**Kick-off: short enclosed linear actuator module**

A builder of Cartesian handling machines needs a short, semi-enclosed linear actuator module for its parts-feeding stations. We plan 1,000 a year. The stations run two shifts, and a stopped axis stops the line, so fitters must be able to grease the module and change its motor in the machine with hand tools. It is a middle-priced product.

**Performance**
- Travel: 130 mm between hard stops, 120 mm between limit switches.
- Payload: 65 kg, level and centred on the load face.
- Speed at least 450 mm/s; acceleration 2.5 m/s².
- Rated thrust 720 N.
- Repeatability within ±0.02 mm.
- A run into either stop at full speed and payload, with the drive cut, must leave the module fit for use.

**Limits, without motor**
- 450 mm long, 135 mm wide, 85 mm high, 8 kg.

**Interfaces**
- The buyer fits its own servo: 60 mm flange, 50 mm pilot, four M4 on a 70 mm circle, shaft 14 mm by 30 mm. It gives 1.27 N m rated, 3.8 N m peak, at 3,000 rpm.
- The buyer's tool plates take eight M6 in two rows 108 mm apart, at 26.5 and 53 mm each side of the middle, with a 6 mm dowel in the middle of each row.
- The module must bolt down from below or from above, as the machine allows.
- The buyer adds limit sensors held by M3 nuts, and wants to shift them along the travel without drilling.

**Surroundings**
- Indoors, 5 to 40 °C, dry dust. Small parts dropped from above must not land on the guides or the drive. The machine's own guards keep hands away.

Processes and suppliers are open.

**Design reasoning**

Positions along the slide run from the motor face. Heights are from the underside.

**1. What the loads come to**

The payload weighs 65 × 9.81 = 638 N. With about 2.2 kg of carriage, 67.2 kg moves. At 2.5 m/s² that takes 168 N, and I allow about 90 N for seals and preload.

The hardest case is the run into a stop. At 500 mm/s the moving mass holds ½ × 67.2 × 0.5² = 8.4 J. The rotating parts, estimated at 6 × 10⁻⁵ kg m², add 3.0 J at 3,000 rpm. The stops must absorb 11.4 J.

**2. Turning 1.27 N m into 720 N**

A belt on a 20 mm pulley gives 1.27 / 0.010 = 127 N, so it would need a reducer of about 6:1. A ball screw needs none. The lead decides the rest:

| Lead | Thrust at 90% efficiency | Speed at 3,000 rpm |
|---|---|---|
| 5 mm | 1,436 N | 250 mm/s |
| 10 mm | 718 N | 500 mm/s |
| 20 mm | 359 N | 1,000 mm/s |

Only 10 mm comes near both targets. I choose a 16 × 10 rolled screw, driven directly. Accelerating the load takes 258 × 0.010 / (2π × 0.9) = 0.46 N m, plus about 0.1 N m for the rotating parts, against 1.27 N m rated. The nut is lightly preloaded, because axial play would use up the repeatability.

Peak torque gives 2,150 N. In the core of the screw's M12 bearing thread, about 91 mm², that adds 24 MPa. The coupling is rated at 6 N m against the 3.8 N m peak.

**3. Guides that fill the width**

The tool plate's outer screws stand 106 mm apart along the travel, so the carriage must be longer than that anyway. Two size 15 blocks in line take 122.9 mm. One block per rail would therefore save almost no length, and would leave all the pitching to single blocks. Rated thrust at the load face, 44 mm above the screw, gives 32 N m. Over a 61.5 mm block pitch and two rails, that is 258 N up or down on each block.

The rails stand 78 mm apart. The blocks then clear the side walls by 1 mm outside and the carriage's nut lug by 1 mm inside. A round 48 mm nut flange would reach 24 mm from the centre, where the blocks begin at 22. The flange has flats 40 mm apart, turned sideways.

**4. A cover that the carriage passes around**

Bellows need closed length at both ends, and a sealing strip is a wearing part. I use a fixed cover, 114 mm wide, that runs through a tunnel in the carriage. The rails reach 46.5 mm from the centre, so 100 mm would hide them, but a small part could fall through the 7 mm left beside each side wall and lie in the blocks' path. Flat brims therefore carry the cover out to 57 mm, the walls' inner faces. Nothing falling straight down lands on rail or screw, or beside them. The sides stay open by 9.5 mm in height. Wipers on blocks and nut deal with dust there.

The carriage is one hollow extrusion: nut lug, tunnel and load faces in one piece. A saddle with a bolted bridge would add a joint in the load path. Around the brims, with 1 mm of clearance and 9 mm flanks, it comes to 2 × (57 + 1 + 9) = 134 mm.

The tool plate's M6 and dowels stand over the brims. The roof is 14 mm deep there, because the M6 holes take 12.7 mm with their drill points. The load crosses to the flanks and goes down them into a deck of 7.5 to 12 mm on the blocks. Half the payload, 319 N, acts 8.5 mm inside the middle of each flank, which makes 2.7 N m. If the roof's 5.7 mm middle took all of that, it would see about 6 MPa between the screw wells.

**5. Length, end to end**

Motor plate and coupling space take 69 mm, the fixed support 24, a buffer 16, carriage and travel 122 + 130, a buffer 16, the floating support with its heel 19, and the end plate 12. The sum is 408 mm. The coupling starts inside the motor's pilot bore, 5.5 mm behind the face, which saves length.

**6. One end holds the screw, the other lets it grow**

Two 7001 angular contact bearings in the fixed support take thrust both ways. A cap with four M3 clamps their outer rings. At 0.8 N m each screw pulls about 0.8 / (0.2 × 0.003) = 1.3 kN, so 5.3 kN stands against 2,150 N. Two dowels place this support. At the far end a 6000 bearing slides in its bore, with 3.5 mm of bore on each side.

**7. Stops with 3.55 mm to work in**

At each buffer the blocks have 3.55 mm of rail in hand. Solid TPU pads, 20 × 11 × 16 mm, give about 1,900 N/mm a pair, if the modulus in a blow is 85 MPa. Squeeze is √(2 × 11.4 / 1.9 × 10⁶) = 3.5 mm, with 6.6 kN.

- **Motor end:** the pads sit above the nut's flange, 34 mm over the support's seat. Each inboard M5 sees 6,600 × 34 / (2 × 20) = 5.6 kN, against 5.9 / (0.2 × 0.005) = 5.9 kN of preload at 5.9 N m.
- **Far end:** the pads sit under the screw. The blow goes straight through the support's heel into the end plate.

**8. Fixing to the machine**

The base takes eight M6 from below, or eight M5 from above with the cover off and the carriage moved aside. A T-slot in each flank holds M3 nuts for sensors, and the end plate is notched so that nuts slide in. Each carriage flank has two M3 holes for a flag. There are no cables on the module; motor and sensor cables belong to the machine.

**Making, at 1,000 a year**

- Base, cover, carriage: 6063-T6 extrusions, sawn, milled where they mate, anodised. Constant sections suit dies at this volume, and they ask that all cross features be cut afterwards.
- Motor plate, end plate, both supports, bearing cap: 6061-T6, milled and anodised. Fits that must agree are cut in one set-up.
- Collars: C45, turned and blackened.
- Buffers: TPU, injection moulded with 1° of draft.
- Bought: rails, blocks, ball screw with finished ends, bearings, lip seals, locknut, retaining ring, double disc coupling, nipples, dowels, screws.

**Assembly**

1. Press the fixed support's dowels into the base. Screw the rails down against their shoulders and slide on the four blocks.
2. Build the fixed support with seals, bearings, cap and buffers, and screw it down.
3. On the bench, fit screw and nut to the carriage, then the inner collar and the floating bearing.
4. Set the carriage on the blocks and push the journal home. Fit sixteen block screws from above.
5. Fit the outer collar and locknut, then the coupling.
6. Fit the motor plate, floating support and end plate. Push the support's heel against the end plate before tightening it.
7. Slide the cover through the tunnel last, because it closes off the block screws.

For a motor change, the fitter slides the cover back and reaches the coupling's clamp through a notch in the motor plate.

**Check against the brief**

- Travel 130 / 120 mm: met. From full speed, peak torque needs 11.4 / 2,150 = 5.3 mm to stop, and the switches trip 5 mm before the buffers. The carriage can touch a buffer; how hard is to be worked out from the buyer's switch and drive delay, at 0.5 mm per millisecond.
- 65 kg: to be tested.
- 450 mm/s: met, 500.
- 2.5 m/s²: met, about 0.55 of 1.27 N m.
- Thrust 720 N: 718 N at the nut, but about 630 N at the load face after drag. Missed there; a shorter lead would lose the speed. Question to the buyer before release: is 630 N there enough, or can the servo give (720 + 90) × 0.010 / (2π × 0.9) = 1.43 N m rated? A heavier rotor would add to the blow on the stops.
- Repeatability ±0.02 mm: to be tested; ±0.01 expected.
- Run into a stop: not shown for 5 to 40 °C, and to be tested after the changes below. The margin is under 0.1 mm of rail. With rated thrust still on, the squeeze is 3.9 mm, the end seals pass the rail's end by 0.3 mm, and the fixed support's inboard M5 are pulled with 6.2 kN, past their preload. Even with the drive cut, a modulus 5% lower uses up the margin, and TPU loses more than that by 40 °C. One 11% higher, in the cold, takes the M5 to their preload. Before release the rails must grow into the 12 mm free beyond each end, and the fixed support needs a stronger hold-down.
- Size: met, 408 × 134 × 77 mm against 450 × 135 × 85. The width is the carriage's; the base is 120 mm wide.
- Mass 8 kg: about 7 kg estimated, to be weighed.
- Servo and tool plate: met, with a 50 H7 pilot, four M4 on 70 mm and a 14 mm coupling bore; eight M6 and two 6 H7 in rows 2 × 54 = 108 mm apart. Crossing two modules needs an adapter plate.
- Bolting from below or above: met.
- Sensors: met.
- Falling parts: met in a straight drop, for rails, screw and the blocks' path, because the cover reaches the side walls' inner faces. A part that bounces can still come in through the open sides, and so can dust. If the buyer's parts pass a 9.5 mm gap, the sides need brush strips.
- Temperature: to be tested.
- Service in the machine: motor change met. Greasing needs the cover drawn off, with about 410 mm free beyond the far end. Does the buyer's machine have that? If not, the grease points must be led out to the carriage's flanks. Access to the nut's nipple is to be tested.
- Middle price: not costed.
- Two shifts: the life of screw, guides and bearings isn't shown, and needs the buyer's duty cycle.

design.py (build123d, millimetres) builds the pieces and their assembly, and ends with product, the parts list, where each made piece names the folder of its shop programs. Its other words: bodies: what moves as one, the first standing still; joins: how the copies of a body hold; joints: a tree, each at 0 in the pose drawn; flexible: thin and springy; stops: copies that meet at the end of a range; couples: gears, screws, belts and cables; order: each copy with the way it comes from, and how far; show: about six seconds of the product at work; part_of: the larger machine; carries: the load of its use; yearly: how many are made in a year; spec: the ratings, loads, sizes and flows of such a product; drives: what moves each axis; tools: tool points with their payload; unit: two parts of one bought reducer or screw. Part 1 of 2:

FILE: design.py
"""Semi-enclosed ball screw slide, 134 wide, 130 between its buffers, for a 60 mm servo; sold without motor and switches."""
import math
from collections import namedtuple

from build123d import *


# ---------------------------------------------------------------- main sizes
LENGTH, WIDTH = 408, 120
PLATE = 12                              # both end plates
BASE_LENGTH = LENGTH - 2 * PLATE
AXIS_Z = 33                             # ball screw above the underside
RAIL_Y, SEAT_Z = 39, 24                 # rail centre lines, rail seats
CARRIAGE_X = 196                        # carriage centre from the motor face
LEAD = 10
OVERTRAVEL = 5                          # from each limit switch to its buffer, for the servo to brake in
EDGE, LEAD_IN, BURR = 0.4, 0.5, 0.2     # chamfers: edges, mouths of fits and threads, mouths of counterbores
POINT = 118                             # drill point

# ---------------------------------------------------------------- holes
PITCH = {3: 0.5, 4: 0.7, 5: 0.8, 6: 1.0}
CLEARANCE = {3: 3.4, 4: 4.5, 5: 5.5}
COUNTERBORE = {4: 8, 5: 9.5}
OBLONG = 0.8                            # by which a slotted hole is drawn out
Tap = namedtuple("Tap", "d thread drill")               # depth of the thread, and of the drill's full diameter
Ream = namedtuple("Ream", "d pilot depth drill")

# ---------------------------------------------------------------- guides, size 15
RAIL_W, RAIL_H, RAIL_LENGTH = 15, 15, 260
RAIL_X = 105                            # the rails' motor end
RAIL_PITCH, RAIL_FIRST, RAIL_HOLES = 60, 7.5, 5
RAIL_SINK_D, RAIL_SINK = 7.5, 5.3
RAIL_HOLE_XS = [RAIL_FIRST + k * RAIL_PITCH for k in range(RAIL_HOLES)]
GUIDE_H, BLOCK_W, BLOCK_SKIRT = 28, 34, 4.3
BLOCK_BODY, RETURN_CAP, END_SEAL = 39.4, 9.4, 1.6                   # HGH15CA, 61.4 long
BLOCK_HOLES, BLOCK_TAP = 26, Tap(4, 5, 6.5)                         # square of four M4 x 5
BLOCK_PITCH = 61.5
NIPPLE_DROP, NIPPLE_STEM = 8, 4
SEAL_SCREW, SEAL_SCREW_LENGTH, SEAL_TAP = (12.3, 12), 14, 5         # two M3 hold each end of a block
SEAL_SCREW_HEAD = 6.72                  # ISO 10642 M3

# ---------------------------------------------------------------- base
WALL, WALL_TOP, WALL_R = 3, 51, 2
CHANNEL_Y, FLOOR_Z = 29, 7              # trough of the screw
RELIEF_Y, RELIEF = 15, 1                # recess between the feet
SHOULDER_Y, SHOULDER_H = RAIL_Y - RAIL_W / 2, 1.5
SEAT_Y, SEAT_STEP = RAIL_Y + 9, 0.5     # outer edge of the milled seat, and the shelf below it
SHELF_Y, HAUNCH_Z = 50, 27              # beyond the shelf the floor rises to back the wall over the T-slot
VOID = (33, 46, 9.5, 15)                # y from, y to, z from, z to
SLOT_Z, SLOT_MOUTH, SLOT_LIP = 18.5, 3.5, 1.5
SLOT_H, SLOT_DEPTH = 5.7, 4.3           # T-slot that keys ISO 4032 M3 nuts: 5.5 across flats, 6.01 or more across corners
FOOT_GROOVE_Z, FOOT_GROOVE = 4.5, 0.7
MOUNT_XS = [BASE_LENGTH / 2 + 100 * (k - 1.5) for k in range(4)]    # M6 from below, under the rails
MOUNT_DOWEL_XS = [BASE_LENGTH / 2 + s * 100 for s in (-1, 1)]       # 6 H7
MOUNT_D = 6
BOLT_XS = [BASE_LENGTH / 2 + 96 * (k - 1.5) for k in range(4)]      # for ISO 4762 M5 from above, with the cover off
BOLT_Y, BOLT_SEAT_Z = 23, 3             # their heads lie 1 below the carriage's lug
END_TAP, END_DOWEL = Tap(4, 10.5, 13), Ream(3.98, 3.8, 6, 6)        # the dowels are 0.02 tight here
SEAT_DOWEL = END_DOWEL._replace(drill=6.5)                          # under the fixed support

# ---------------------------------------------------------------- cover
COVER_TOP, COVER_T = 68, 2
COVER_Y, COVER_FLAT_Y, COVER_EDGE_Z = 50, 35, 62
BRIM_Y = WIDTH / 2 - WALL               # flat brims reach the side walls' inner faces
LIP_Z, LIP_Y = 60.5, 44
COVER_LINE_Y, COVER_LINE = 33, 0.25     # a fine groove along each edge of the flat
COVER_SCREW_Y, COVER_HOLE, COVER_SINK = 10.5, 4.8, 8
COVER_HEAD, COVER_SCREW_LENGTH = 7.5, 8                             # DIN 965 M4
PLATE_TOP = COVER_TOP - COVER_T

# ---------------------------------------------------------------- end plates
PILOT_D, MOTOR_PCD, MOTOR_THREAD = 50, 70, 4                        # flange of a 60 mm servo: 50 H7, four M4 on PCD 70
KEY_NOTCH_W, KEY_NOTCH_DEPTH = 12, 6    # way for a key to the coupling's motor clamp, under the cover
CROWN_Y, LEDGE_Y = 34, 43               # where the slope under the cover starts and ends
MOTOR_PLATE_SCREWS = [(52, 15), (37.5, 6)]
MOTOR_PLATE_DOWEL = (50.5, 7)
END_PLATE_SCREWS = [(50.5, 18), (50.5, 7)]
END_PLATE_DOWEL = (37.5, 6)
END_PLATE_LIFT, SCOOP_R = 1, 5
NOTCH_H, NOTCH_DEPTH, NOTCH_R = 6.5, 4.5, 1.6                       # lets nuts into the T-slots
PLATE_SINK = 4.5
PLATE_DOWEL, COVER_TAP = Ream(4.02, 3.8, 4.5, 5.5), Tap(4, 7.2, 8.3)
DOWEL_D, DOWEL_LENGTH = 4, 10           # ISO 2338

# ---------------------------------------------------------------- carriage
CARRIAGE_LENGTH, CARRIAGE_W, CARRIAGE_TOP = 122, 134, 77
CARRIAGE_Z = SEAT_Z + GUIDE_H
DECK_Z, PAD_Y = CARRIAGE_TOP - 0.8, 46  # the sunk middle, and the inner edge of the raised load faces
LINE_DEPTH = 0.4                        # grooves over the screw and both rails
TUNNEL_Y, TUNNEL_FLOOR_Z = 58, 59.5
TUNNEL_EAVE_Y, TUNNEL_EAVE_Z = 51, 63   # flat over the cover's brim, with 14 of roof above it for the tool plate's M6
TUNNEL_ROOF_Y, TUNNEL_ROOF_Z = 37.5, 70.5
HUMP_Z, HUMP_Y, HUMP_FOOT_Y = 64, 33, 41.5                          # tunnel floor under the cover
LUG_Y, LUG_Z, LUG_CORE = 21, 9, 25      # nut lug and its extruded hole; its foot meets the far buffers
DATUM_Y, DATUM_H = RAIL_Y - BLOCK_W / 2, 3                          # shoulder for the blocks of the -y rail, with a lead-in of 1; the other two find their place
BLOCK_SCREW_Z = 55.5
LOAD_Y, LOAD_XS = 54, (-53, -26.5, 26.5, 53)
LOAD_TAP, LOAD_DOWEL = Tap(6, 9.5, 11.2), Ream(6, 5.8, 8, 9.5)      # M6 and 6 H7
FLAG_PITCH, FLAG_Z, FLAG_TAP = 15, 59.5, Tap(3, 5, 6.5)             # for a sensor flag on either flank
FLANGE_RECESS, RECESS_D, RECESS_Z = 16, 50, CARRIAGE_Z - 0.5        # round over the flange, so that the buffers find a full face
NUT_BORE_DEPTH = 48                     # H7 pilot for the nut, bored within 0.02 of block seats and shoulder
NUT_TAP = Tap(5, 11.5, 14)
BLOCK_XS = (-BLOCK_PITCH / 2, BLOCK_PITCH / 2)
BLOCK_SQUARE = [(i * BLOCK_HOLES / 2, j * BLOCK_HOLES / 2) for j in (-1, 1) for i in (-1, 1)]
BLOCK_SCREWS = [(x + u, s * RAIL_Y + v) for s in (-1, 1) for x in BLOCK_XS for u, v in BLOCK_SQUARE]

# ---------------------------------------------------------------- supports
FIXED_X, FIXED_T, FIXED_SCREW_XS = 69, 24, (6, 18)
FLOAT_X, FLOAT_T = 377, 15
EAR_Y, EAR_Z, EAR_SINK = 46, 45, 6
TONGUE_Y = 25
FIXED_ZS, FLOAT_ZS = (16, 64), (9, 52)                              # foot of the tongue, top of the head
FIXED_DOWEL = (FIXED_T / 2, 42)         # two dowels place the thrust bearing on the base
HEEL, HEEL_Z = LENGTH - PLATE - FLOAT_X - FLOAT_T, 19               # the floating support's tongue bears on the end plate, behind the buffers
ARCH_Z = SEAT_Z + SHOULDER_H            # centre of the arch over each rail shoulder, which is wide enough for a 6 mm cutter
SUPPORT_PLAY = 0.5                      # to each shoulder
HEAD_Y, HEAD_R = 33.5, 3.25
FIXED_BEARING, FLOAT_BEARING = (12, 28, 8), (10, 26, 8)             # 7001 and 6000
FIXED_RINGS, FLOAT_RINGS = (17.1, 17.5), (15.1, 15.5)               # where the inner ring ends and the outer begins
SEAL, SEAL_TIGHT = (16, 24, 4), 0.2     # the rubber presses on the collar and in its seat
SEAL_POCKET, SHAFT_HOLE = 4.5, 17
CAP_SIDE, CAP_T, CAP_R = 34, 5, 3.5
SPIGOT, SPIGOT_PLAY = 2.5, 0.04
CAP_GAP = 0.5                           # the flange stands off the support, so that its screws (0.8 N m) clamp the outer rings
CAP_HOLES, CAP_TAP = 27, Tap(3, 7.5, 9.5)
BEARING_DEPTH = 2 * FIXED_BEARING[2] + SPIGOT - CAP_GAP
COLLAR_LENGTH, COLLAR_BORE = 7, 12.02
COLLAR_CHAMFER = 0.3

# ---------------------------------------------------------------- buffers, TPU of 55 Shore D (about 85 MPa in a blow)
# A pair gives 1900 N/mm. The servo's peak thrust of 2150 N squeezes it 1.1; 65 kg at 500 mm/s (11.4 J with the rotor) squeeze it 3.5,
# with 6.6 kN. The blocks have 3.55 of rail in hand at each buffer, and the nearest screw heads are 8.5 apart.
BUFFER_W, BUFFER_H, BUFFER_R, BUFFER_LENGTH = 20, 11, 2, 16
BUFFER_FLOOR, BUFFER_SINK, BUFFER_DRAFT = 3.5, 6, 1
PEG_D, PEG_LENGTH, PEG_PITCH = 3, 2.5, 13                           # two pegs keep it from turning
PEG_HOLE, PEG_HOLE_DEPTH, BUFFER_TAP = 3.2, 3, Tap(3, 7.5, 9.5)
FIXED_BUFFER = (23, 58)                 # y, z: over the nut's flange
FLOAT_BUFFER = (11, 14.5)               # under the screw

# ---------------------------------------------------------------- ball screw 16 x 10, DIN 69051 nut
SCREW_D, BALL_TRACK_R, ROOT_D = 16, 1.65, 13
NUT_D, NUT_LENGTH, FLANGE_D, FLANGE_FLATS, FLANGE_T, FLANGE_PCD = 28, 57, 48, 40, 10, 38
NUT_BORE, NUT_PLAY = NUT_D, 0.015       # the body is ground to g6
NUT_NIPPLE_Y = -16.5
LOCKNUT_AF, LOCKNUT_CORNERS, LOCKNUT_BOSS = 19, 22, 17              # RN12
LOCKNUT_T, LOCKNUT_SQUARE = 8, 5.5
LOCK_TURN, LOCK_SCREW, LOCK_PAD = 45, 4, 0.8                        # the M3 set screw sits in a corner of the square
STUB_D, STUB_LENGTH, LOCK_THREAD = 10, 15, 14.5                     # the coupling stops on the step behind the stub
RING_GROOVE, RING_T = (9.6, 1.1), 1     # DIN 471, shaft 10
JOURNAL_TIGHT = 0.01                    # floating journal in its bearing
BEARINGS_X = FIXED_X + FIXED_T - BEARING_DEPTH
CAP_X = FIXED_X + FIXED_T + CAP_GAP
SHOULDER_X = BEARINGS_X + 2 * FIXED_BEARING[2] + COLLAR_LENGTH
LOCKNUT_X = BEARINGS_X - COLLAR_LENGTH - LOCKNUT_T
SCREW_X = FIXED_X - LOCK_THREAD - STUB_LENGTH
FLOAT_BEARING_X = FLOAT_X + (FLOAT_T - FLOAT_BEARING[2]) / 2
FLANGE_X = CARRIAGE_X - CARRIAGE_LENGTH / 2 + FLANGE_RECESS         # the face that the nut's flange bears on
NUT_SCREWS = [(s * FLANGE_PCD / 8 ** 0.5, t * FLANGE_PCD / 8 ** 0.5) for s in (-1, 1) for t in (-1, 1)]

# ---------------------------------------------------------------- double disc coupling 39 x 49
COUPLING_X, COUPLING_D, COUPLING_TURN = 5.5, 39, 20
MOTOR_SHAFT_D, DISC_PCD, DISC_HEAD_HOLE = 14, 29, 7.5
HUB, DISC_GAP, SPACER, DISC_T, DISC_BORE = 15.5, 4, 10, 0.6, 17
SLIT, CLAMP_DEPTH = 1, 9
CLAMP_AT, CLAMP_SEAT = 10, 5            # clamp screw from the axis, its seat from the slit
COUPLING_LENGTH = 2 * HUB + 2 * DISC_GAP + SPACER

TRAVEL = (FIXED_X + FIXED_T + BUFFER_LENGTH + CARRIAGE_LENGTH / 2 - CARRIAGE_X, FLOAT_X - BUFFER_LENGTH - CARRIAGE_LENGTH / 2 - CARRIAGE_X)
STROKE = (TRAVEL[0] + OVERTRAVEL, TRAVEL[1] - OVERTRAVEL)           # where the buyer's limit switches trip

STAND = (Align.CENTER, Align.CENTER, Align.MIN)
HANG = (Align.CENTER, Align.CENTER, Align.MAX)


# ---------------------------------------------------------------- sketches and holes that several pieces share
def both_sides(points):
    return [(s * y, z) for s in (-1, 1) for y, z in points]


def mirrored(half):
    """The corners (y, z, radius) of a symmetric outline, from those of its +y half."""
    return half + [(-y, z, r) for y, z, r in reversed(half)]


def outline(corners):
    """A face with these corners (u, v, radius)."""
    with BuildSketch() as sketch:
        with BuildLine():
            Polyline(*[c[:2] for c in corners], close=True)
        make_face()
        for u, v, r in corners:
            if r:
                fillet(sketch.vertices().sort_by_distance((u, v, 0))[0], r)
    return sketch.sketch


def on_x(x, way, places):
    """Places (y, z) on a face at x that looks along way (1 or -1)."""
    return Locations(*[Plane(origin=(x, y, z), x_dir=(0, 1, 0), z_dir=(way, 0, 0)).location for y, z in places])


def on_z(z, way, places):
    """Places (x, y) on a face at z that looks along way."""
    return Locations(*[Plane(origin=(x, y, z), x_dir=(1, 0, 0), z_dir=(0, 0, way)).location for x, y in places])


def bore(d, depth, lead_in=0):
    Cylinder(d / 2, depth, align=HANG, mode=Mode.SUBTRACT)
    if lead_in:
        Cone(d / 2, d / 2 + lead_in, lead_in, align=HANG, mode=Mode.SUBTRACT)


def point_length(d):
    return d / 2 / math.tan(math.radians(POINT / 2))


def drilled(d, depth):
    bore(d, depth)
    with Locations((0, 0, -depth)):
        Cone(0, d / 2, point_length(d), align=HANG, mode=Mode.SUBTRACT)


def tapped(tap):
    drilled(tap.d - PITCH[tap.d], tap.drill)
    bore(tap.d, tap.thread, LEAD_IN)


def reamed(ream):
    drilled(ream.pilot, ream.drill)
    bore(ream.d, ream.depth, LEAD_IN)


def slotted(d, depth, lead_in):
    """A hole that is drawn out along x."""
    with Locations((-OBLONG / 2, 0), (OBLONG / 2, 0)):
        bore(d, depth, lead_in)
    Box(OBLONG, d, depth, align=HANG, mode=Mode.SUBTRACT)
    side = (d / 2 + lead_in) * 2 ** 0.5
    Box(OBLONG, side, side, rotation=(45, 0, 0), mode=Mode.SUBTRACT)


def counterbored(screw, sink, through, lead_in=EDGE):
    bore(CLEARANCE[screw], through)
    bore(COUNTERBORE[screw], sink, lead_in)


# ---------------------------------------------------------------- extruded pieces
def base_section(stock=0):
    """stock: left by the die on the feet, rail seats and shoulders."""
    side, shelf, top = WIDTH / 2, SEAT_Z - SEAT_STEP, SEAT_Z + SHOULDER_H
    lip, back = side - SLOT_LIP, side - SLOT_DEPTH
    low_mouth, high_mouth, low, high = SLOT_Z - SLOT_MOUTH / 2, SLOT_Z + SLOT_MOUTH / 2, SLOT_Z - SLOT_H / 2, SLOT_Z + SLOT_H / 2
    half = [(RELIEF_Y - RELIEF, RELIEF, 0), (RELIEF_Y + stock, -stock, 0), (side, -stock, 0),
            (side, FOOT_GROOVE_Z - FOOT_GROOVE, 0), (side - FOOT_GROOVE, FOOT_GROOVE_Z, 0), (side, FOOT_GROOVE_Z + FOOT_GROOVE, 0),
            (side, low_mouth, 0.4), (lip, low_mouth, 0.4), (lip, low, 0.4), (back, low, 0.4),
            (back, high, 0.4), (lip, high, 0.4), (lip, high_mouth, 0.4), (side, high_mouth, 0.4),
            (side, WALL_TOP, WALL_R), (side - WALL, WALL_TOP, 0.5), (side - WALL, HAUNCH_Z, 1),
            (SHELF_Y + HAUNCH_Z - shelf, HAUNCH_Z, 1), (SHELF_Y, shelf, 1),
            (SEAT_Y, shelf, 0), (SEAT_Y, SEAT_Z + stock, 0), (SHOULDER_Y + stock, SEAT_Z + stock, 0), (SHOULDER_Y + stock, top, 0),
            (CHANNEL_Y, top, 0.5), (CHANNEL_Y, FLOOR_Z, 4)]
    y0, y1, z0, z1 = VOID
    with BuildSketch() as section:
        add(outline(mirrored(half)))
        with Locations(*both_sides([((y0 + y1) / 2, (z0 + z1) / 2)])):
            RectangleRounded(y1 - y0, z1 - z0, 1.5, mode=Mode.SUBTRACT)
    return section.sketch


BASE_RAIL_HOLES = [(RAIL_X - PLATE + x, s * RAIL_Y) for s in (-1, 1) for x in RAIL_HOLE_XS]
BASE_SUPPORT_HOLES = [(x - PLATE, s * RAIL_Y) for x in (*(FIXED_X + x for x in FIXED_SCREW_XS), FLOAT_X + FLOAT_T / 2) for s in (-1, 1)]
BASE_SUPPORT_DOWELS = [(FIXED_X - PLATE + FIXED_DOWEL[0], s * FIXED_DOWEL[1]) for s in (-1, 1)]
BASE_BOLT_HOLES = [(x, s * BOLT_Y) for s in (-1, 1) for x in BOLT_XS]
BASE_MOUNT_HOLES = [(x, s * RAIL_Y) for s in (-1, 1) for x in MOUNT_XS]
BASE_MOUNT_DOWELS = [(x, -RAIL_Y) for x in MOUNT_DOWEL_XS]
BASE_ENDS = [(0, -1, MOTOR_PLATE_SCREWS, MOTOR_PLATE_DOWEL), (BASE_LENGTH, 1, END_PLATE_SCREWS, END_PLATE_DOWEL)]


def make_base():
    with BuildPart() as base:
        extrude(Plane.YZ * base_section(), BASE_LENGTH, dir=(1, 0, 0))
        with on_z(SEAT_Z, 1, BASE_RAIL_HOLES):
            bore(4, SEAT_Z - VOID[3] + 1, LEAD_IN)
        with on_z(SEAT_Z, 1, BASE_SUPPORT_HOLES):
            bore(5, SEAT_Z - VOID[3] + 1, LEAD_IN)
        with on_z(SEAT_Z, 1, BASE_SUPPORT_DOWELS):
            reamed(SEAT_DOWEL)
        with on_z(SEAT_Z, 1, BASE_BOLT_HOLES):
            counterbored(5, SEAT_Z - BOLT_SEAT_Z, SEAT_Z, 0)
        with on_z(0, -1, BASE_MOUNT_HOLES + BASE_MOUNT_DOWELS):
            bore(MOUNT_D, VOID[2] + 1, LEAD_IN)
        for x, way, screws, dowel in BASE_ENDS:
            with on_x(x, way, both_sides(screws)):
                tapped(END_TAP)
            with on_x(x, way, both_sides([dowel])):
                reamed(END_DOWEL)
    return base.part


def cover_section():
    slope = math.atan2(COVER_TOP - COVER_EDGE_Z, COVER_Y - COVER_FLAT_Y)
    knee = COVER_FLAT_Y - COVER_T * math.tan(slope / 2)
    with BuildSketch() as section:
        add(outline(mirrored([(knee, PLATE_TOP, 3), (LIP_Y, PLATE_TOP - (LIP_Y - knee) * math.tan(slope), 0.5), (LIP_Y, LIP_Z, 0.4),
                              (BRIM_Y, LIP_Z, 0.4), (BRIM_Y, COVER_EDGE_Z, 0.6), (COVER_Y, COVER_EDGE_Z, 3), (COVER_FLAT_Y, COVER_TOP, 5)])))
        with Locations(*both_sides([(COVER_LINE_Y, COVER_TOP)])):
            RegularPolygon(COVER_LINE, 4, mode=Mode.SUBTRACT)
    return section.sketch


COVER_HOLES, COVER_SLOTS = ([(x, s * COVER_SCREW_Y) for s in (-1, 1)] for x in (PLATE / 2, LENGTH - PLATE / 2))


def make_cover():
    with BuildPart() as cover:
        extrude(Plane.YZ * cover_section(), LENGTH, dir=(1, 0, 0))
        with on_z(COVER_TOP, 1, COVER_HOLES):
            bore(COVER_HOLE, COVER_T, (COVER_SINK - COVER_HOLE) / 2)
        with on_z(COVER_TOP, 1, COVER_SLOTS):                   # oblong, to take up the scatter of base and plates
            slotted(COVER_HOLE, COVER_T, (COVER_SINK - COVER_HOLE) / 2)
    return cover.part


def carriage_section(stock=0):
    """stock: left by the die on the load faces, block seats and shoulder."""
    side, step = CARRIAGE_W / 2, CARRIAGE_TOP + stock - DECK_Z
    seat, datum = CARRIAGE_Z - stock, CARRIAGE_Z - DATUM_H
    half = [(LUG_Y, LUG_Z, 3), (LUG_Y, seat, 0), (side, seat, 0), (side, CARRIAGE_TOP + stock, 0), (PAD_Y + step, CARRIAGE_TOP + stock, 0), (PAD_Y, DECK_Z, 0)]
    shoulder = [(-LUG_Y, datum - (DATUM_Y - LUG_Y), 0), (-LUG_Y, seat, 0), (-DATUM_Y - stock, seat, 0), (-DATUM_Y - stock, datum + stock, 0)]
    tunnel = [(HUMP_Y, HUMP_Z, 3), (HUMP_FOOT_Y, TUNNEL_FLOOR_Z, 3), (TUNNEL_Y, TUNNEL_FLOOR_Z, 0.5), (TUNNEL_Y, TUNNEL_EAVE_Z, 1),
              (TUNNEL_EAVE_Y, TUNNEL_EAVE_Z, 3), (TUNNEL_ROOF_Y, TUNNEL_ROOF_Z, 3)]
    with BuildSketch() as section:
        add(outline(mirrored(half)))
        add(outline(shoulder))
        add(outline(mirrored(tunnel)), mode=Mode.SUBTRACT)
        with Locations((0, AXIS_Z)):
            Circle(LUG_CORE / 2, mode=Mode.SUBTRACT)
        with Locations(*[(y, DECK_Z) for y in (-RAIL_Y, 0, RAIL_Y)]):
            RegularPolygon(LINE_DEPTH, 4, mode=Mode.SUBTRACT)
    return section.sketch


LOAD_HOLES = [(x, s * LOAD_Y) for s in (-1, 1) for x in LOAD_XS]
LOAD_DOWELS = [(0, s * LOAD_Y) for s in (-1, 1)]
PAD_SCREWS = [p for p in BLOCK_SCREWS if abs(p[1]) > PAD_Y]
DECK_SCREWS = [p for p in BLOCK_SCREWS if abs(p[1]) < PAD_Y]
FLAG_HOLES = [(s * FLAG_PITCH / 2, t * CARRIAGE_W / 2, FLAG_Z) for t in (-1, 1) for s in (-1, 1)]


def make_carriage():
    end = -CARRIAGE_LENGTH / 2
    seat = end + FLANGE_RECESS
    with BuildPart() as carriage:
        extrude(Plane.YZ.offset(end) * carriage_section(), CARRIAGE_LENGTH, dir=(1, 0, 0))
        flanks = carriage.faces().sort_by(Axis.Y)
        chamfer((flanks[0].edges() + flanks[-1].edges()).filter_by(Axis.X), EDGE)
        # the nut's flange and screw heads lie within the carriage's length
        with BuildSketch(Plane.YZ.offset(end)):
            Rectangle(RECESS_D, RECESS_Z, align=(Align.CENTER, Align.MIN))
            with Locations((0, AXIS_Z)):
                Circle(RECESS_D / 2)
        extrude(amount=FLANGE_RECESS, mode=Mode.SUBTRACT)
        with on_x(seat, -1, [(0, AXIS_Z)]):
            bore(NUT_BORE, NUT_BORE_DEPTH, LEAD_IN)
        with on_x(seat, -1, [(y, AXIS_Z + z) for y, z in NUT_SCREWS]):
            tapped(NUT_TAP)
        for z, places in ((CARRIAGE_TOP, PAD_SCREWS), (DECK_Z, DECK_SCREWS)):
            with on_z(z, 1, places):
                counterbored(4, z - BLOCK_SCREW_Z, z - CARRIAGE_Z)
        with on_z(CARRIAGE_TOP, 1, LOAD_HOLES):
            tapped(LOAD_TAP)
        with on_z(CARRIAGE_TOP, 1, LOAD_DOWELS):
            reamed(LOAD_DOWEL)
        with Locations(*[Plane(origin=p, z_dir=(0, p[1], 0)).location for p in FLAG_HOLES]):
            tapped(FLAG_TAP)
    return carriage.part


# ---------------------------------------------------------------- milled pieces
def motor_plate_outline():
    side = WIDTH / 2
    return outline(mirrored([(side, 0, 0.8), (side, LIP_Z - (side - COVER_Y), 1), (COVER_Y, LIP_Z, 0), (LEDGE_Y, LIP_Z, 6.5), (CROWN_Y, PLATE_TOP, 2)]))


def end_plate_outline(notched=True):
    side = WIDTH / 2
    low, high, back = SLOT_Z - NOTCH_H / 2, SLOT_Z + NOTCH_H / 2, side - NOTCH_DEPTH
    notch = [(side, low, 0), (back, low, NOTCH_R), (back, high, NOTCH_R), (side, high, 0)] if notched else []
    return outline(mirrored([(side, END_PLATE_LIFT, 0.8), *notch, (side, WALL_TOP, WALL_R), (COVER_Y, WALL_TOP, SCOOP_R),
                             (COVER_Y, LIP_Z, 0), (LEDGE_Y, LIP_Z, 6.5), (CROWN_Y, PLATE_TOP, 2)]))


MOTOR_HOLES = [(s * MOTOR_PCD / 8 ** 0.5, AXIS_Z + t * MOTOR_PCD / 8 ** 0.5) for s in (-1, 1) for t in (-1, 1)]
PLATE_COVER_HOLES = [(PLATE / 2, s * COVER_SCREW_Y) for s in (-1, 1)]


def dowel_seats(places):
    """A round hole places the piece, and a slot keeps it from turning."""
    hole, slot = places.locations
    with Locations(hole):
        reamed(PLATE_DOWEL)
    with Locations(slot):
        drilled(PLATE_DOWEL.pilot, PLATE_DOWEL.drill)
        slotted(PLATE_DOWEL.d, PLATE_DOWEL.depth, LEAD_IN)


def make_motor_plate():
    with BuildPart() as plate:
        extrude(Plane.YZ * motor_plate_outline(), PLATE, dir=(1, 0, 0))
        chamfer(plate.faces().sort_by(Axis.X)[0].edges(), EDGE)
        with on_x(0, -1, [(0, AXIS_Z)]):
            bore(PILOT_D, PLATE, LEAD_IN)
        with on_x(0, -1, MOTOR_HOLES):
            bore(MOTOR_THREAD, PLATE, EDGE)
        with on_x(0, -1, both_sides(MOTOR_PLATE_SCREWS)):
            counterbored(4, PLATE_SINK, PLATE, BURR)
        dowel_seats(on_x(PLATE, 1, both_sides([MOTOR_PLATE_DOWEL])))
        with Locations((PLATE, 0, AXIS_Z)):
            Box(KEY_NOTCH_DEPTH, KEY_NOTCH_W, PLATE_TOP - AXIS_Z, align=(Align.MAX, Align.CENTER, Align.MIN), mode=Mode.SUBTRACT)
        with on_z(PLATE_TOP, 1, PLATE_COVER_HOLES):
            tapped(COVER_TAP)
    return plate.part


def make_end_plate():
    with BuildPart() as plate:
        extrude(Plane.YZ * end_plate_outline(), PLATE, dir=(1, 0, 0))
        with on_x(PLATE, 1, both_sides(END_PLATE_SCREWS)):
            counterbored(4, PLATE_SINK, PLATE, BURR)
        dowel_seats(on_x(0, -1, both_sides([END_PLATE_DOWEL])))
        with on_z(PLATE_TOP, 1, PLATE_COVER_HOLES):
            tapped(COVER_TAP)
    return plate.part


def support_outline(foot, top, arched=True):
    """Both supports stand on the rail seats, and arch over the rail shoulders."""
    flank = SHOULDER_Y + SUPPORT_PLAY
    with BuildSketch() as sketch:
        add(outline(mirrored([(TONGUE_Y, foot, 1.5), (TONGUE_Y, SEAT_Z, 0), (EAR_Y, SEAT_Z, 0.5), (EAR_Y, EAR_Z, 0.5), (HEAD_Y, EAR_Z, 0), (HEAD_Y, top, HEAD_R)])))
        if arched:
            with Locations(*both_sides([((TONGUE_Y + flank) / 2, ARCH_Z)])):
                Circle((flank - TONGUE_Y) / 2, mode=Mode.SUBTRACT)
                Rectangle(flank - TONGUE_Y, ARCH_Z - SEAT_Z, align=(Align.CENTER, Align.MAX), mode=Mode.SUBTRACT)
    return sketch.sketch


def peg_holes(buffer):
    return [(y + s * PEG_PITCH / 2, z) for y, z in both_sides([buffer]) for s in (-1, 1)]


def buffer_seats(x, way, buffer):
    with on_x(x, way, both_sides([buffer])):
        tapped(BUFFER_TAP)
    with on_x(x, way, peg_holes(buffer)):
        drilled(PEG_HOLE, PEG_HOLE_DEPTH)
        bore(PEG_HOLE, PEG_HOLE_DEPTH, EDGE)


FIXED_DOWELS = [(FIXED_DOWEL[0], s * FIXED_DOWEL[1]) for s in (-1, 1)]
CAP_SCREWS = [(s * CAP_HOLES / 2, t * CAP_HOLES / 2) for s in (-1, 1) for t in (-1, 1)]
FIXED_SCREWS = [(x, s * RAIL_Y) for s in (-1, 1) for x in FIXED_SCREW_XS]
FLOAT_SCREWS = [(FLOAT_T / 2, s * RAIL_Y) for s in (-1, 1)]


def make_fixed_support():
    with BuildPart() as support:
        extrude(Plane.YZ * support_outline(*FIXED_ZS), FIXED_T, dir=(1, 0, 0))
        with on_x(FIXED_T, 1, [(0, AXIS_Z)]):
            bore(FIXED_BEARING[1], BEARING_DEPTH, LEAD_IN)      # H7 for two 7001
            bore(SHAFT_HOLE, FIXED_T)
        with on_x(FIXED_T - BEARING_DEPTH, 1, [(0, AXIS_Z)]):
            bore(SEAL[1], SEAL_POCKET, EDGE)
        with on_x(FIXED_T, 1, [(y, AXIS_Z + z) for y, z in CAP_SCREWS]):
            tapped(CAP_TAP)
        buffer_seats(FIXED_T, 1, FIXED_BUFFER)
        dowel_seats(Locations(*[Plane(origin=(x, y, SEAT_Z), x_dir=(0, 1, 0), z_dir=(0, 0, -1)).location for x, y in FIXED_DOWELS]))
        with on_z(EAR_Z, 1, FIXED_SCREWS):
            counterbored(5, EAR_SINK, EAR_Z - SEAT_Z, BURR)
    return support.part


def make_floating_support():
    with BuildPart() as support:
        extrude(Plane.YZ * support_outline(*FLOAT_ZS), FLOAT_T + HEEL, dir=(1, 0, 0))
        with Locations((FLOAT_T, 0, HEEL_Z)):
            Box(HEEL, WIDTH, FLOAT_ZS[1], align=(Align.MIN, Align.CENTER, Align.MIN), mode=Mode.SUBTRACT)
        with on_x(0, -1, [(0, AXIS_Z)]):
            bore(FLOAT_BEARING[1], FLOAT_T, LEAD_IN)            # H7 for a 6000, which is free to slide
        buffer_seats(0, -1, FLOAT_BUFFER)
        with on_z(EAR_Z, 1, FLOAT_SCREWS):
            counterbored(5, EAR_SINK, EAR_Z - SEAT_Z, BURR)
    return support.part


def cap_outline():
    return outline(mirrored([(CAP_SIDE / 2, -CAP_SIDE / 2, CAP_R), (CAP_SIDE / 2, CAP_SIDE / 2, CAP_R)]))


def make_bearing_cap():
    with BuildPart() as cap:
        extrude(Plane.YZ * cap_outline(), CAP_T, dir=(1, 0, 0))
        with on_x(0, -1, [(0, 0)]):
            Cylinder((FIXED_BEARING[1] - SPIGOT_PLAY) / 2, SPIGOT, align=STAND)
        chamfer(cap.faces().sort_by(Axis.X)[0].edges(), EDGE)
        with on_x(-SPIGOT, -1, [(0, 0)]):
            bore(SEAL[1], SEAL_POCKET, EDGE)
            bore(SHAFT_HOLE, SPIGOT + CAP_T)
        with on_x(CAP_T, 1, CAP_SCREWS):
            bore(CLEARANCE[3], CAP_T)
    return cap.part


# ---------------------------------------------------------------- turned and moulded pieces, along z
def make_collar():
    with BuildPart() as collar:
        Cylinder(SEAL[0] / 2, COLLAR_LENGTH, align=STAND)
        with on_z(COLLAR_LENGTH, 1, [(0, 0)]):
            bore(COLLAR_BORE, COLLAR_LENGTH)
        chamfer(collar.edges().filter_by(GeomType.CIRCLE), COLLAR_CHAMFER)
    return collar.part


def make_buffer():
    lean, sink = math.tan(math.radians(BUFFER_DRAFT)), BUFFER_LENGTH - BUFFER_FLOOR
    with BuildPart() as buffer:
        with BuildSketch():
            RectangleRounded(BUFFER_W, BUFFER_H, BUFFER_R)
        extrude(amount=BUFFER_LENGTH, taper=BUFFER_DRAFT)
        Cone(CLEARANCE[3] / 2, CLEARANCE[3] / 2 + lean * BUFFER_FLOOR, BUFFER_FLOOR, align=STAND, mode=Mode.SUBTRACT)
        with Locations((0, 0, BUFFER_FLOOR)):
            Cone(BUFFER_SINK / 2, BUFFER_SINK / 2 + lean * sink, sink, align=STAND, mode=Mode.SUBTRACT)
        fillet(buffer.faces().sort_by(Axis.Z)[-1].edges(), 0.5)
        with Locations((-PEG_PITCH / 2, 0), (PEG_PITCH / 2, 0)):
            Cone(PEG_D / 2 - lean * PEG_LENGTH, PEG_D / 2, PEG_LENGTH, align=HANG)
    return buffer.part


# ---------------------------------------------------------------- bought: guides
def rail_section(play=0):
    w = RAIL_W / 2
    with BuildSketch() as section:
        add(outline(mirrored([(w - 0.5, 0, 0), (w, 0.5, 0), (w, 4, 0), (w - 2.2, 6.2, 0), (w - 2.2, 8.6, 0), (w, 10.8, 0),
                              (w, 12.6, 0), (w - 1.5, 13.3, 1.5), (w - 2, RAIL_H, 0)])))
        if play:
            offset(amount=play, kind=Kind.INTERSECTION)
    return section.sketch


def make_rail():
    with BuildPart() as rail:
        extrude(Plane.YZ * rail_section(), RAIL_LENGTH, dir=(1, 0, 0))
        chamfer(rail.faces().filter_by(Axis.X).edges(), BURR)   # lead-in for the blocks' seals
        with on_z(RAIL_H, 1, [(x, 0) for x in RAIL_HOLE_XS]):
            bore(CLEARANCE[4], RAIL_H)
            bore(RAIL_SINK_D, RAIL_SINK, 0.3)
    return rail.part


def block_section(inset, play):
    with BuildSketch() as section:
        add(outline(mirrored([(BLOCK_W / 2 - inset, BLOCK_SKIRT, 1), (BLOCK_W / 2 - inset, GUIDE_H - inset, 0.6)])))
        add(rail_section(play), mode=Mode.SUBTRACT)
    return section.sketch


def make_guide_block():
    with BuildPart() as block:
        extrude(Plane.YZ * block_section(0, 0.03), BLOCK_BODY / 2, both=True)
        with Locations((0, 0, GUIDE_H)):
            Box(BLOCK_BODY, 14, 0.4, align=HANG, mode=Mode.SUBTRACT)
            with Locations(*BLOCK_SQUARE):
                drilled(4 - PITCH[4], BLOCK_TAP.drill)
                bore(4, BLOCK_TAP.thread)
        for way in (-1, 1):
            with on_x(way * BLOCK_BODY / 2, way, both_sides([SEAL_SCREW])):
                bore(3, SEAL_TAP)
    return block.part


def make_return_cap():
    with BuildPart() as cap:
        extrude(Plane.YZ * block_section(0.4, 0.4), RETURN_CAP, dir=(1, 0, 0))
        with on_x(RETURN_CAP, 1, [(0, GUIDE_H - NIPPLE_DROP)]):
            bore(4, NIPPLE_STEM)
        with on_x(RETURN_CAP, 1, both_sides([SEAL_SCREW])):
            bore(CLEARANCE[3], RETURN_CAP, 0.1)
    return cap.part


def make_end_seal():
    with BuildPart() as seal:
        extrude(Plane.YZ * block_section(0.4, 0.05), END_SEAL, dir=(1, 0, 0))
        with on_x(END_SEAL, 1, [(0, GUIDE_H - NIPPLE_DROP)]):
            bore(4.2, END_SEAL)
        with on_x(END_SEAL, 1, both_sides([SEAL_SCREW])):
            bore(SEAL_SCREW_HEAD - 2 * END_SEAL, END_SEAL, END_SEAL)
    return seal.part


def make_grease_nipple():
    with BuildPart() as nipple:
        with BuildSketch():
            RegularPolygon(2.5, 6, major_radius=False)
        extrude(amount=2)
        Cylinder(2, NIPPLE_STEM, align=HANG)
        Cylinder(1.3, 3.5, align=STAND)
        with Locations((0, 0, 3.9)):
            Sphere(1.8)
        split(bisect_by=Plane.XY.offset(5.3), keep=Keep.BOTTOM)
    return nipple.part


# ---------------------------------------------------------------- bought: ball screw and its fittings, along z
def make_ball_screw():
    """z = 0 at the coupling end."""
    shoulder, journal, end = SHOULDER_X - SCREW_X, FLOAT_BEARING_X - SCREW_X, FLOAT_X + FLOAT_T - SCREW_X
    stub, fixed, floating = STUB_D / 2, FIXED_BEARING[0] / 2, (FLOAT_BEARING[0] + JOURNAL_TIGHT) / 2
    groove, groove_r = journal + FLOAT_BEARING[2], RING_GROOVE[0] / 2
    track_r = ROOT_D / 2 + BALL_TRACK_R
    with BuildPart() as turn:
        with BuildLine() as helix:
            Helix(LEAD, LEAD, track_r)
        with BuildSketch(Plane.XZ):
            with Locations((track_r, 0)):
                Circle(BALL_TRACK_R)
        sweep(path=helix.line, is_frenet=True)
    with BuildPart() as screw:
        with BuildSketch(Plane.XZ):
            Polygon((0, 0), (stub - 0.5, 0), (stub, 0.5), (stub, STUB_LENGTH), (fixed - 0.5, STUB_LENGTH), (fixed, STUB_LENGTH + 0.5),
                    (fixed, shoulder), (SCREW_D / 2 - 0.3, shoulder), (SCREW_D / 2, shoulder + 0.3),
                    (SCREW_D / 2, journal - 2), (ROOT_D / 2 - 0.1, journal - 1), (ROOT_D / 2 - 0.1, journal), (floating, journal),
                    (floating, groove), (groove_r, groove), (groove_r, groove + RING_GROOVE[1]), (floating, groove + RING_GROOVE[1]),
                    (floating, end - 0.5), (floating - 0.5, end), (0, end), align=None)
        revolve(axis=Axis.Z)
        for k in range(int((journal - shoulder) / LEAD) + 1):
            add(turn.part.moved(Location((0, 0, shoulder - LEAD / 2 + k * LEAD), (0, 0, 90))), mode=Mode.SUBTRACT)
    return screw.part


def make_ball_nut():
    """z = 0 at the flange's bearing face, the flats along y."""
    with BuildPart() as nut:
        with BuildSketch():
            Circle(FLANGE_D / 2)
            Rectangle(FLANGE_FLATS, FLANGE_D, mode=Mode.INTERSECT)
            with Locations(*NUT_SCREWS, (0, FLANGE_PCD / 2), (0, -FLANGE_PCD / 2)):
                Circle(CLEARANCE[5] / 2, mode=Mode.SUBTRACT)
        extrude(amount=-FLANGE_T)
        Cylinder((NUT_D - NUT_PLAY) / 2, NUT_LENGTH - FLANGE_T, align=STAND)
        chamfer(nut.faces().sort_by(Axis.Z)[-1].edges(), LEAD_IN)
        with on_z(-FLANGE_T, -1, [(0, 0)]):
            bore(SCREW_D + 0.1, NUT_LENGTH)
            bore(22, 0.5)                                       # wiper
        with on_z(-FLANGE_T, -1, [(NUT_NIPPLE_Y, 0)]):
            bore(4, NIPPLE_STEM + 2)
    return nut.part


def make_inner_ring(size, outside):
    with BuildPart() as ring:
        Cylinder(outside / 2, size[2], align=STAND)
        Cylinder(size[0] / 2, size[2], align=STAND, mode=Mode.SUBTRACT)
    return ring.part


def make_outer_ring(size, inside):
    with BuildPart() as ring:
        Cylinder(size[1] / 2, size[2], align=STAND)
        chamfer(ring.edges().filter_by(GeomType.CIRCLE), 0.3)
        Cylinder(inside / 2, size[2], align=STAND, mode=Mode.SUBTRACT)
        for z, way in ((0, -1), (size[2], 1)):
            with on_z(z, way, [(0, 0)]):
                bore(size[1] - 4.5, 0.5)                        # the cage or shield lies below the ring's faces
    return ring.part


def make_lip_seal():
    inner, outer, width = (SEAL[0] - SEAL_TIGHT) / 2, (SEAL[1] + SEAL_TIGHT) / 2, SEAL[2]
    with BuildPart() as seal:
        with BuildSketch(Plane.XZ):
            Polygon((inner + 0.8, 0), (outer - 0.3, 0), (outer, 0.3), (outer, width), (outer - 1.1, width), (outer - 1.1, 1.2), (inner + 1.6, 1.2),
                    (inner + 1.2, width - 0.5), (inner, width - 0.5), (inner, width - 1.3), align=None)
        revolve(axis=Axis.Z)
    return seal.part


def make_locknut():
    with BuildPart() as nut:
        with BuildSketch():
            Rectangle(LOCKNUT_AF, LOCKNUT_AF, rotation=LOCK_TURN)
            Circle(LOCKNUT_CORNERS / 2, mode=Mode.INTERSECT)
        extrude(amount=LOCKNUT_SQUARE)
        Cylinder(LOCKNUT_BOSS / 2, LOCKNUT_T, align=STAND)
        Cylinder(FIXED_BEARING[0] / 2, LOCKNUT_T, align=STAND, mode=Mode.SUBTRACT)
        with Locations(Plane(origin=(0, LOCKNUT_CORNERS / 2, LOCKNUT_SQUARE / 2), z_dir=(0, 1, 0)).location):
            bore(3, LOCKNUT_CORNERS / 2)
    return nut.part


def make_lock_pad():
    with BuildPart() as pad:
        Cylinder(1.2, LOCK_PAD, align=STAND)
    return pad.part


def make_retaining_ring():
    with BuildPart() as ring:
        with BuildSketch():
            with Locations((0, -0.35)):
                Circle(6.25)
            with Locations((-2, 6.2), (2, 6.2)):
                Circle(1.6)
                Circle(0.75, mode=Mode.SUBTRACT)
            Circle(RING_GROOVE[0] / 2, mode=Mode.SUBTRACT)
            Rectangle(1, 9, align=(Align.CENTER, Align.MIN), mode=Mode.SUBTRACT)
        extrude(amount=RING_T)
    return ring.part


# ---------------------------------------------------------------- bought: coupling, along z
def make_hub(shaft):
    """z = 0 at the outer face; the slit lies along +x."""
    r = COUPLING_D / 2
    with BuildPart() as hub:
        Cylinder(r, HUB, align=STAND)
        chamfer(hub.edges().filter_by(GeomType.CIRCLE), EDGE)
        with on_z(0, -1, [(0, 0)]):
            bore(shaft, HUB, EDGE)
        with on_z(0, -1, [(s * DISC_PCD / 2, 0) for s in (-1, 1)]):
            bore(4, HUB)
        with on_z(0, -1, [(0, s * DISC_PCD / 2) for s in (-1, 1)]):
            bore(DISC_HEAD_HOLE, HUB)
        Box(r, SLIT, CLAMP_DEPTH, align=(Align.MIN, Align.CENTER, Align.MIN), mode=Mode.SUBTRACT)
        with Locations((0, 0, CLAMP_DEPTH)):
            Box(r, COUPLING_D, SLIT, align=(Align.MIN, Align.CENTER, Align.MIN), mode=Mode.SUBTRACT)
        with Locations(clamp_place()):
            Cylinder(3.7, r, align=STAND, mode=Mode.SUBTRACT)
            bore(4.3, CLAMP_SEAT)
            bore(4, CLAMP_SEAT + r)
    return hub.part


def clamp_place():
    return Plane(origin=(CLAMP_AT, CLAMP_SEAT, CLAMP_DEPTH / 2), z_dir=(0, 1, 0)).location


def make_disc_pack():
    """Laminated disc with its washers and four bolts: two go into the hub below z = 0, two into the spacer."""
    with BuildPart() as pack:
        with BuildSketch(Plane.XY.offset((DISC_GAP - DISC_T) / 2)):
            Circle(COUPLING_D / 2 - 0.5)
            Circle(DISC_BORE / 2, mode=Mode.SUBTRACT)
        extrude(amount=DISC_T)
        for z, way, places in ((0, 1, [(s * DISC_PCD / 2, 0) for s in (-1, 1)]), (DISC_GAP, -1, [(0, s * DISC_PCD / 2) for s in (-1, 1)])):
            with on_z(z, way, places):
                Cylinder(2, 4.8, align=HANG)
                Cylinder(3.9, DISC_GAP - 0.8, align=STAND)
                Cylinder(3.4, DISC_GAP + 2.5, align=STAND)
    return pack.part


def make_coupling_spacer():
    with BuildPart() as spacer:
        Cylinder(COUPLING_D / 2, SPACER, align=STAND)
        chamfer(spacer.edges().filter_by(GeomType.CIRCLE), EDGE)
        with on_z(SPACER, 1, [(0, 0)]):
            bore(DISC_BORE, SPACER)
        with on_z(SPACER, 1, [(s * DISC_PCD / 2, 0) for s in (-1, 1)]):
            bore(DISC_HEAD_HOLE, SPACER)
        with on_z(SPACER, 1, [(0, s * DISC_PCD / 2) for s in (-1, 1)]):
            bore(4, SPACER)
    return spacer.part


# ---------------------------------------------------------------- bought: fasteners
SOCKET_HEAD = {3: (5.5, 2.5), 4: (7, 3), 5: (8.5, 4)}      # ISO 4762: head, key


def make_cap_screw(d, length):
    head, key = SOCKET_HEAD[d]
    with BuildPart() as screw:
        Cylinder(head / 2, d, align=STAND)
        chamfer(screw.edges().sort_by(Axis.Z)[-1], d / 10)
        Cylinder(d / 2, length, align=HANG)
        chamfer(screw.edges().sort_by(Axis.Z)[0], 0.12 * d)
        with BuildSketch(Plane.XY.offset(d)):
            RegularPolygon(key / 2, 6, major_radius=False)
        extrude(amount=-0.55 * d, mode=Mode.SUBTRACT)
    return screw.part


def make_cover_screw():
    """z = 0 at the top of the head."""
    rim, cone = (COVER_SINK - COVER_HEAD) / 2, (COVER_HEAD - 4) / 2
    with BuildPart() as screw:
        Cylinder(2, COVER_SCREW_LENGTH, align=HANG)
        chamfer(screw.edges().sort_by(Axis.Z)[0], 0.4)
        Cylinder(COVER_HEAD / 2, rim, align=HANG)
        with Locations((0, 0, -rim)):
            Cone(2, COVER_HEAD / 2, cone, align=HANG)
        for plane in (Plane.XZ, Plane.YZ):
            with BuildSketch(plane):
                Polygon((-2.3, 0), (-0.6, -2.2), (0.6, -2.2), (2.3, 0), align=None)
            extrude(amount=0.5, both=True, mode=Mode.SUBTRACT)
    return screw.part


def make_seal_screw():
    """z = 0 at the top of the head."""
    with BuildPart() as screw:
        Cylinder(1.5, SEAL_SCREW_LENGTH, align=HANG)
        chamfer(screw.edges().sort_by(Axis.Z)[0], 0.3)
        Cone(1.5, SEAL_SCREW_HEAD / 2, (SEAL_SCREW_HEAD - 3) / 2, align=HANG)
        with BuildSketch():
            RegularPolygon(1, 6, major_radius=False)
        extrude(amount=-1.3, mode=Mode.SUBTRACT)
    return screw.part


def make_set_screw():
    with BuildPart() as screw:
        Cylinder(1.5, LOCK_SCREW, align=HANG)
        chamfer(screw.edges().sort_by(Axis.Z)[0], 0.36)
        with BuildSketch():
            RegularPolygon(0.75, 6, major_radius=False)
        extrude(amount=-1.5, mode=Mode.SUBTRACT)
    return screw.part


def make_dowel():
    with BuildPart() as pin:
        Cylinder(DOWEL_D / 2, DOWEL_LENGTH, align=STAND)
        chamfer(pin.edges().filter_by(GeomType.CIRCLE), 0.4)
    return pin.part


# ---------------------------------------------------------------- assembly
def along(x, way=1, y=0, z=AXIS_Z):
    """Lays a piece's z along the slide, toward +x or -x, with its x across."""
    return Plane(origin=(x, y, z), x_dir=(0, 1, 0), z_dir=(way, 0, 0)).location

COUPLING_AT = along(COUPLING_X) * Rot(0, 0, COUPLING_TURN)
SCREW_HUB_AT = COUPLING_AT * Location((0, 0, COUPLING_LENGTH), (0, 180, 0))
LOCK_AT = along(LOCKNUT_X) * Plane(origin=(0, FIXED_BEARING[0] / 2, LOCKNUT_SQUARE / 2), z_dir=(0, 1, 0)).location
BLOCKS = [Location((CARRIAGE_X + x, s * RAIL_Y, SEAT_Z)) for s in (-1, 1) for x in BLOCK_XS]
BLOCK_ENDS = [block * Rot(0, 0, turn) for block in BLOCKS for turn in (180, 0)]
BLOCK_END = BLOCK_BODY / 2 + RETURN_CAP + END_SEAL
NIPPLE_X = BLOCK_PITCH / 2 + BLOCK_END
BUFFER_PLACES = [along(x, way, y, z) for x, way, at in ((FIXED_X + FIXED_T, 1, FIXED_BUFFER), (FLOAT_X, -1, FLOAT_BUFFER)) for y, z in both_sides([at])]
DOWEL_PLACES = [*[along(PLATE + x + way * (DOWEL_LENGTH - END_DOWEL.depth), -way, y, z) for x, way, _, at in BASE_ENDS for y, z in both_sides([at])],
                *[Location((PLATE + x, y, SEAT_Z - SEAT_DOWEL.depth)) for x, y in BASE_SUPPORT_DOWELS]]

if __name__ == "__main__":
    rail, block, return_cap, end_seal, nipple = make_rail(), make_guide_block(), make_return_cap(), make_end_seal(), make_grease_nipple()
    collar, buffer, lip_seal, disc_pack, dowel = make_collar(), make_buffer(), make_lip_seal(), make_disc_pack(), make_dowel()
    fixed_inner, fixed_outer = make_inner_ring(FIXED_BEARING, FIXED_RINGS[0]), make_outer_ring(FIXED_BEARING, FIXED_RINGS[1])
    m3x10, m3x12, m4x8, m4x12, m4x16 = make_cap_screw(3, 10), make_cap_screw(3, 12), make_cap_screw(4, 8), make_cap_screw(4, 12), make_cap_screw(4, 16)
    m5x20, m5x25, cover_screw, seal_screw = make_cap_screw(5, 20), make_cap_screw(5, 25), make_cover_screw(), make_seal_screw()
    assembly = Compound(children=[
        Location((PLATE, 0, 0)) * make_base(),  # Base-1
        Location((0, 0, 0)) * make_motor_plate(),  # Motor plate-1
        Location((LENGTH - PLATE, 0, 0)) * make_end_plate(),  # End plate-1
        Location((0, 0, 0)) * make_cover(),  # Cover-1
        *[place * dowel for place in DOWEL_PLACES],  # Dowel
        *[along(PLATE + x + way * (PLATE - PLATE_SINK), way, y, z) * m4x16 for x, way, at, _ in BASE_ENDS for y, z in both_sides(at)],  # Plate screw
        *[Location((x, y, COVER_TOP)) * cover_screw for x, y in COVER_HOLES + COVER_SLOTS],  # Cover screw
        *[Location((RAIL_X, s * RAIL_Y, SEAT_Z)) * rail for s in (-1, 1)],  # Rail
        *[Location((PLATE + x, y, SEAT_Z + RAIL_H - RAIL_SINK)) * m4x16 for x, y in BASE_RAIL_HOLES],  # Rail screw
        Location((CARRIAGE_X, 0, 0)) * make_carriage(),  # Carriage-1
        *[place * block for place in BLOCKS],  # Guide block
        *[place * Pos(BLOCK_BODY / 2) * return_cap for place in BLOCK_ENDS],  # Return cap
        *[place * Pos(BLOCK_BODY / 2 + RETURN_CAP) * end_seal for place in BLOCK_ENDS],  # End seal
        *[place * along(BLOCK_END, 1, y, z) * seal_screw for place in BLOCK_ENDS for y, z in both_sides([SEAL_SCREW])],  # Seal screw
        *[along(CARRIAGE_X + way * NIPPLE_X, way, s * RAIL_Y, CARRIAGE_Z - NIPPLE_DROP) * nipple for s in (-1, 1) for way in (-1, 1)],  # Block nipple
        *[Location((CARRIAGE_X + x, y, BLOCK_SCREW_Z)) * m4x8 for x, y in BLOCK_SCREWS],  # Block screw
        along(SCREW_X) * make_ball_screw(),  # Ball screw-1
        along(FLANGE_X) * make_ball_nut(),  # Ball nut-1
        along(FLANGE_X - FLANGE_T, -1, NUT_NIPPLE_Y) * nipple,  # Nut nipple-1
        *[along(FLANGE_X - FLANGE_T, -1, y, AXIS_Z + z) * m5x20 for y, z in NUT_SCREWS],  # Flange screw
        Location((FIXED_X, 0, 0)) * make_fixed_support(),  # Fixed support-1
        Location((CAP_X, 0, AXIS_Z)) * make_bearing_cap(),  # Bearing cap-1
        *[along(CAP_X + CAP_T, 1, y, AXIS_Z + z) * m3x12 for y, z in CAP_SCREWS],  # Cap screw
        *[along(BEARINGS_X + k * FIXED_BEARING[2]) * fixed_inner for k in (0, 1)],  # Fixed bearing inner ring
        *[along(BEARINGS_X + k * FIXED_BEARING[2]) * fixed_outer for k in (0, 1)],  # Fixed bearing outer ring
        along(BEARINGS_X - SEAL_POCKET) * lip_seal,  # Lip seal-1
        along(CAP_X - SPIGOT + SEAL_POCKET, -1) * lip_seal,  # Lip seal-2
        *[along(x - COLLAR_LENGTH) * collar for x in (BEARINGS_X, SHOULDER_X)],  # Collar
        along(LOCKNUT_X) * make_locknut(),  # Locknut-1
        LOCK_AT * make_lock_pad(),  # Lock pad-1
        LOCK_AT * Pos(0, 0, LOCK_PAD + LOCK_SCREW) * make_set_screw(),  # Set screw-1
        Location((FLOAT_X, 0, 0)) * make_floating_support(),  # Floating support-1
        along(FLOAT_BEARING_X) * make_inner_ring(FLOAT_BEARING, FLOAT_RINGS[0]),  # Floating bearing inner ring-1
        along(FLOAT_BEARING_X) * make_outer_ring(FLOAT_BEARING, FLOAT_RINGS[1]),  # Floating bearing outer ring-1
        along(FLOAT_BEARING_X + FLOAT_BEARING[2]) * make_retaining_ring(),  # Retaining ring-1
        *[Location((PLATE + x, y, EAR_Z - EAR_SINK)) * m5x25 for x, y in BASE_SUPPORT_HOLES],  # Support screw
        *[place * buffer for place in BUFFER_PLACES],  # Buffer
        *[place * Pos(0, 0, BUFFER_FLOOR) * m3x10 for place in BUFFER_PLACES],  # Buffer screw
        COUPLING_AT * make_hub(MOTOR_SHAFT_D),  # Motor hub-1
        SCREW_HUB_AT * make_hub(STUB_D),  # Screw hub-1
        COUPLING_AT * Pos(0, 0, HUB + DISC_GAP) * make_coupling_spacer(),  # Coupling spacer-1
        *[place * Pos(0, 0, HUB) * disc_pack for place in (COUPLING_AT, SCREW_HUB_AT)],  # Disc pack
        *[place * clamp_place() * m4x12 for place in (COUPLING_AT, SCREW_HUB_AT)],  # Clamp screw
    ])


# ---------------------------------------------------------------- product
def copies(name, count, first=1):
    return [f"{name}-{k}" for k in range(first, first + count)]


def made(folder, material, finish):
    return {"folder": folder, "material": material, "finish": finish}


def thread(d, start, end, male=False, pitch=None):
    return {"male": male, "d": d, "pitch": pitch or PITCH[d], "from": list(start), "to": list(end)}


def put(names, way=None, travel=30):
    names = [names] if isinstance(names, str) else names
    return {"put": names, "from": way, "travel": travel} if way else {"put": names}


def block_parts(k):
    return [f"Guide block-{k}", *copies("Return cap", 2, 2 * k - 1), *copies("End seal", 2, 2 * k - 1)]


def bearing(name, k):
    return [f"{name} bearing inner ring-{k}", f"{name} bearing outer ring-{k}"]


UP, TO_MOTOR, TO_END = [0, 0, 1], [-1, 0, 0], [1, 0, 0]
CLEAR, GREY = "aluminium", "dark grey anodised aluminium"
BLOCK_UNIT = "linear guide block HGH15CA, accuracy class H, recirculating balls, with return caps and end seals"
SCREW_UNIT = "ball screw SFU1610 C7, rolled and hardened, with flanged nut, lightly preloaded by selected balls (P1, no axial play); ends and an axial M4 grease port to order"
COUPLING_UNIT = "double disc clamp coupling 39 x 49, bores 14 and 10, 6 N m"
FIXED_UNIT = "angular contact ball bearing 7001, 12 x 28 x 8, of a pair matched face to face"
NIPPLE = {"bought": "grease nipple M4", "material": "brass C360", "finish": "nickel", "grams": 0.8, "threads": [thread(4, (0, 0, 0), (0, 0, -NIPPLE_STEM), male=True)]}
CLAMP_THREAD = thread(4, (CLAMP_AT, -SLIT / 2, CLAMP_DEPTH / 2), (CLAMP_AT, -15, CLAMP_DEPTH / 2))
COUPLING_PARTS = ["Motor hub-1", "Screw hub-1", "Coupling spacer-1", *copies("Disc pack", 2)]
CLAMP_WAYS = [list((place * clamp_place() * Pos(0, 0, 1)).position - (place * clamp_place()).position) for place in (COUPLING_AT, SCREW_HUB_AT)]
DEGREES_A_MM = -360 / LEAD              # right-hand screw
DRIVE_SHIFT = CAP_X + CAP_T + 5 - SCREW_X                           # toward the far end, until the screw's stub is clear of the bearing cap

# The slide is sold bare: motor, brake, encoder, limit switches and their cables are the buyer's, so it has no drives and no cables.
# The buyer slides the cover back, bolts the motor on, and tightens its clamp through the notch in the motor plate.
# The host machine guards the side gaps, where the carriage can pinch. All screws but the cover's and the coupling's have thread locker.
product = {
    "name": "Semi-enclosed ball screw slide 134, travel 130 between buffers, 120 between limit switches",
    "yearly": 1000,
    "pieces": {
        "Base": made("base", "aluminium 6063-T6", CLEAR),
        "Cover": made("cover", "aluminium 6063-T6", CLEAR),
        "Carriage": made("carriage", "aluminium 6063-T6", CLEAR),
        "Motor plate": made("motor_plate", "aluminium 6061-T6", CLEAR),
        "End plate": made("end_plate", "aluminium 6061-T6", CLEAR),
        "Fixed support": made("fixed_support", "aluminium 6061-T6", GREY),
        "Floating support": made("floating_support", "aluminium 6061-T6", GREY),
        "Bearing cap": made("bearing_cap", "aluminium 6061-T6", GREY),
        "Collar": made("collar", "steel C45", "blackened steel"),
        "Buffer": made("buffer", "TPU", "black rubber"),                # 55 Shore D
        "Rail": {"bought": "linear guide rail HGR15 x 260, hardened and ground", "material": "bearing steel 100Cr6", "finish": "blackened steel", "grams": 377},
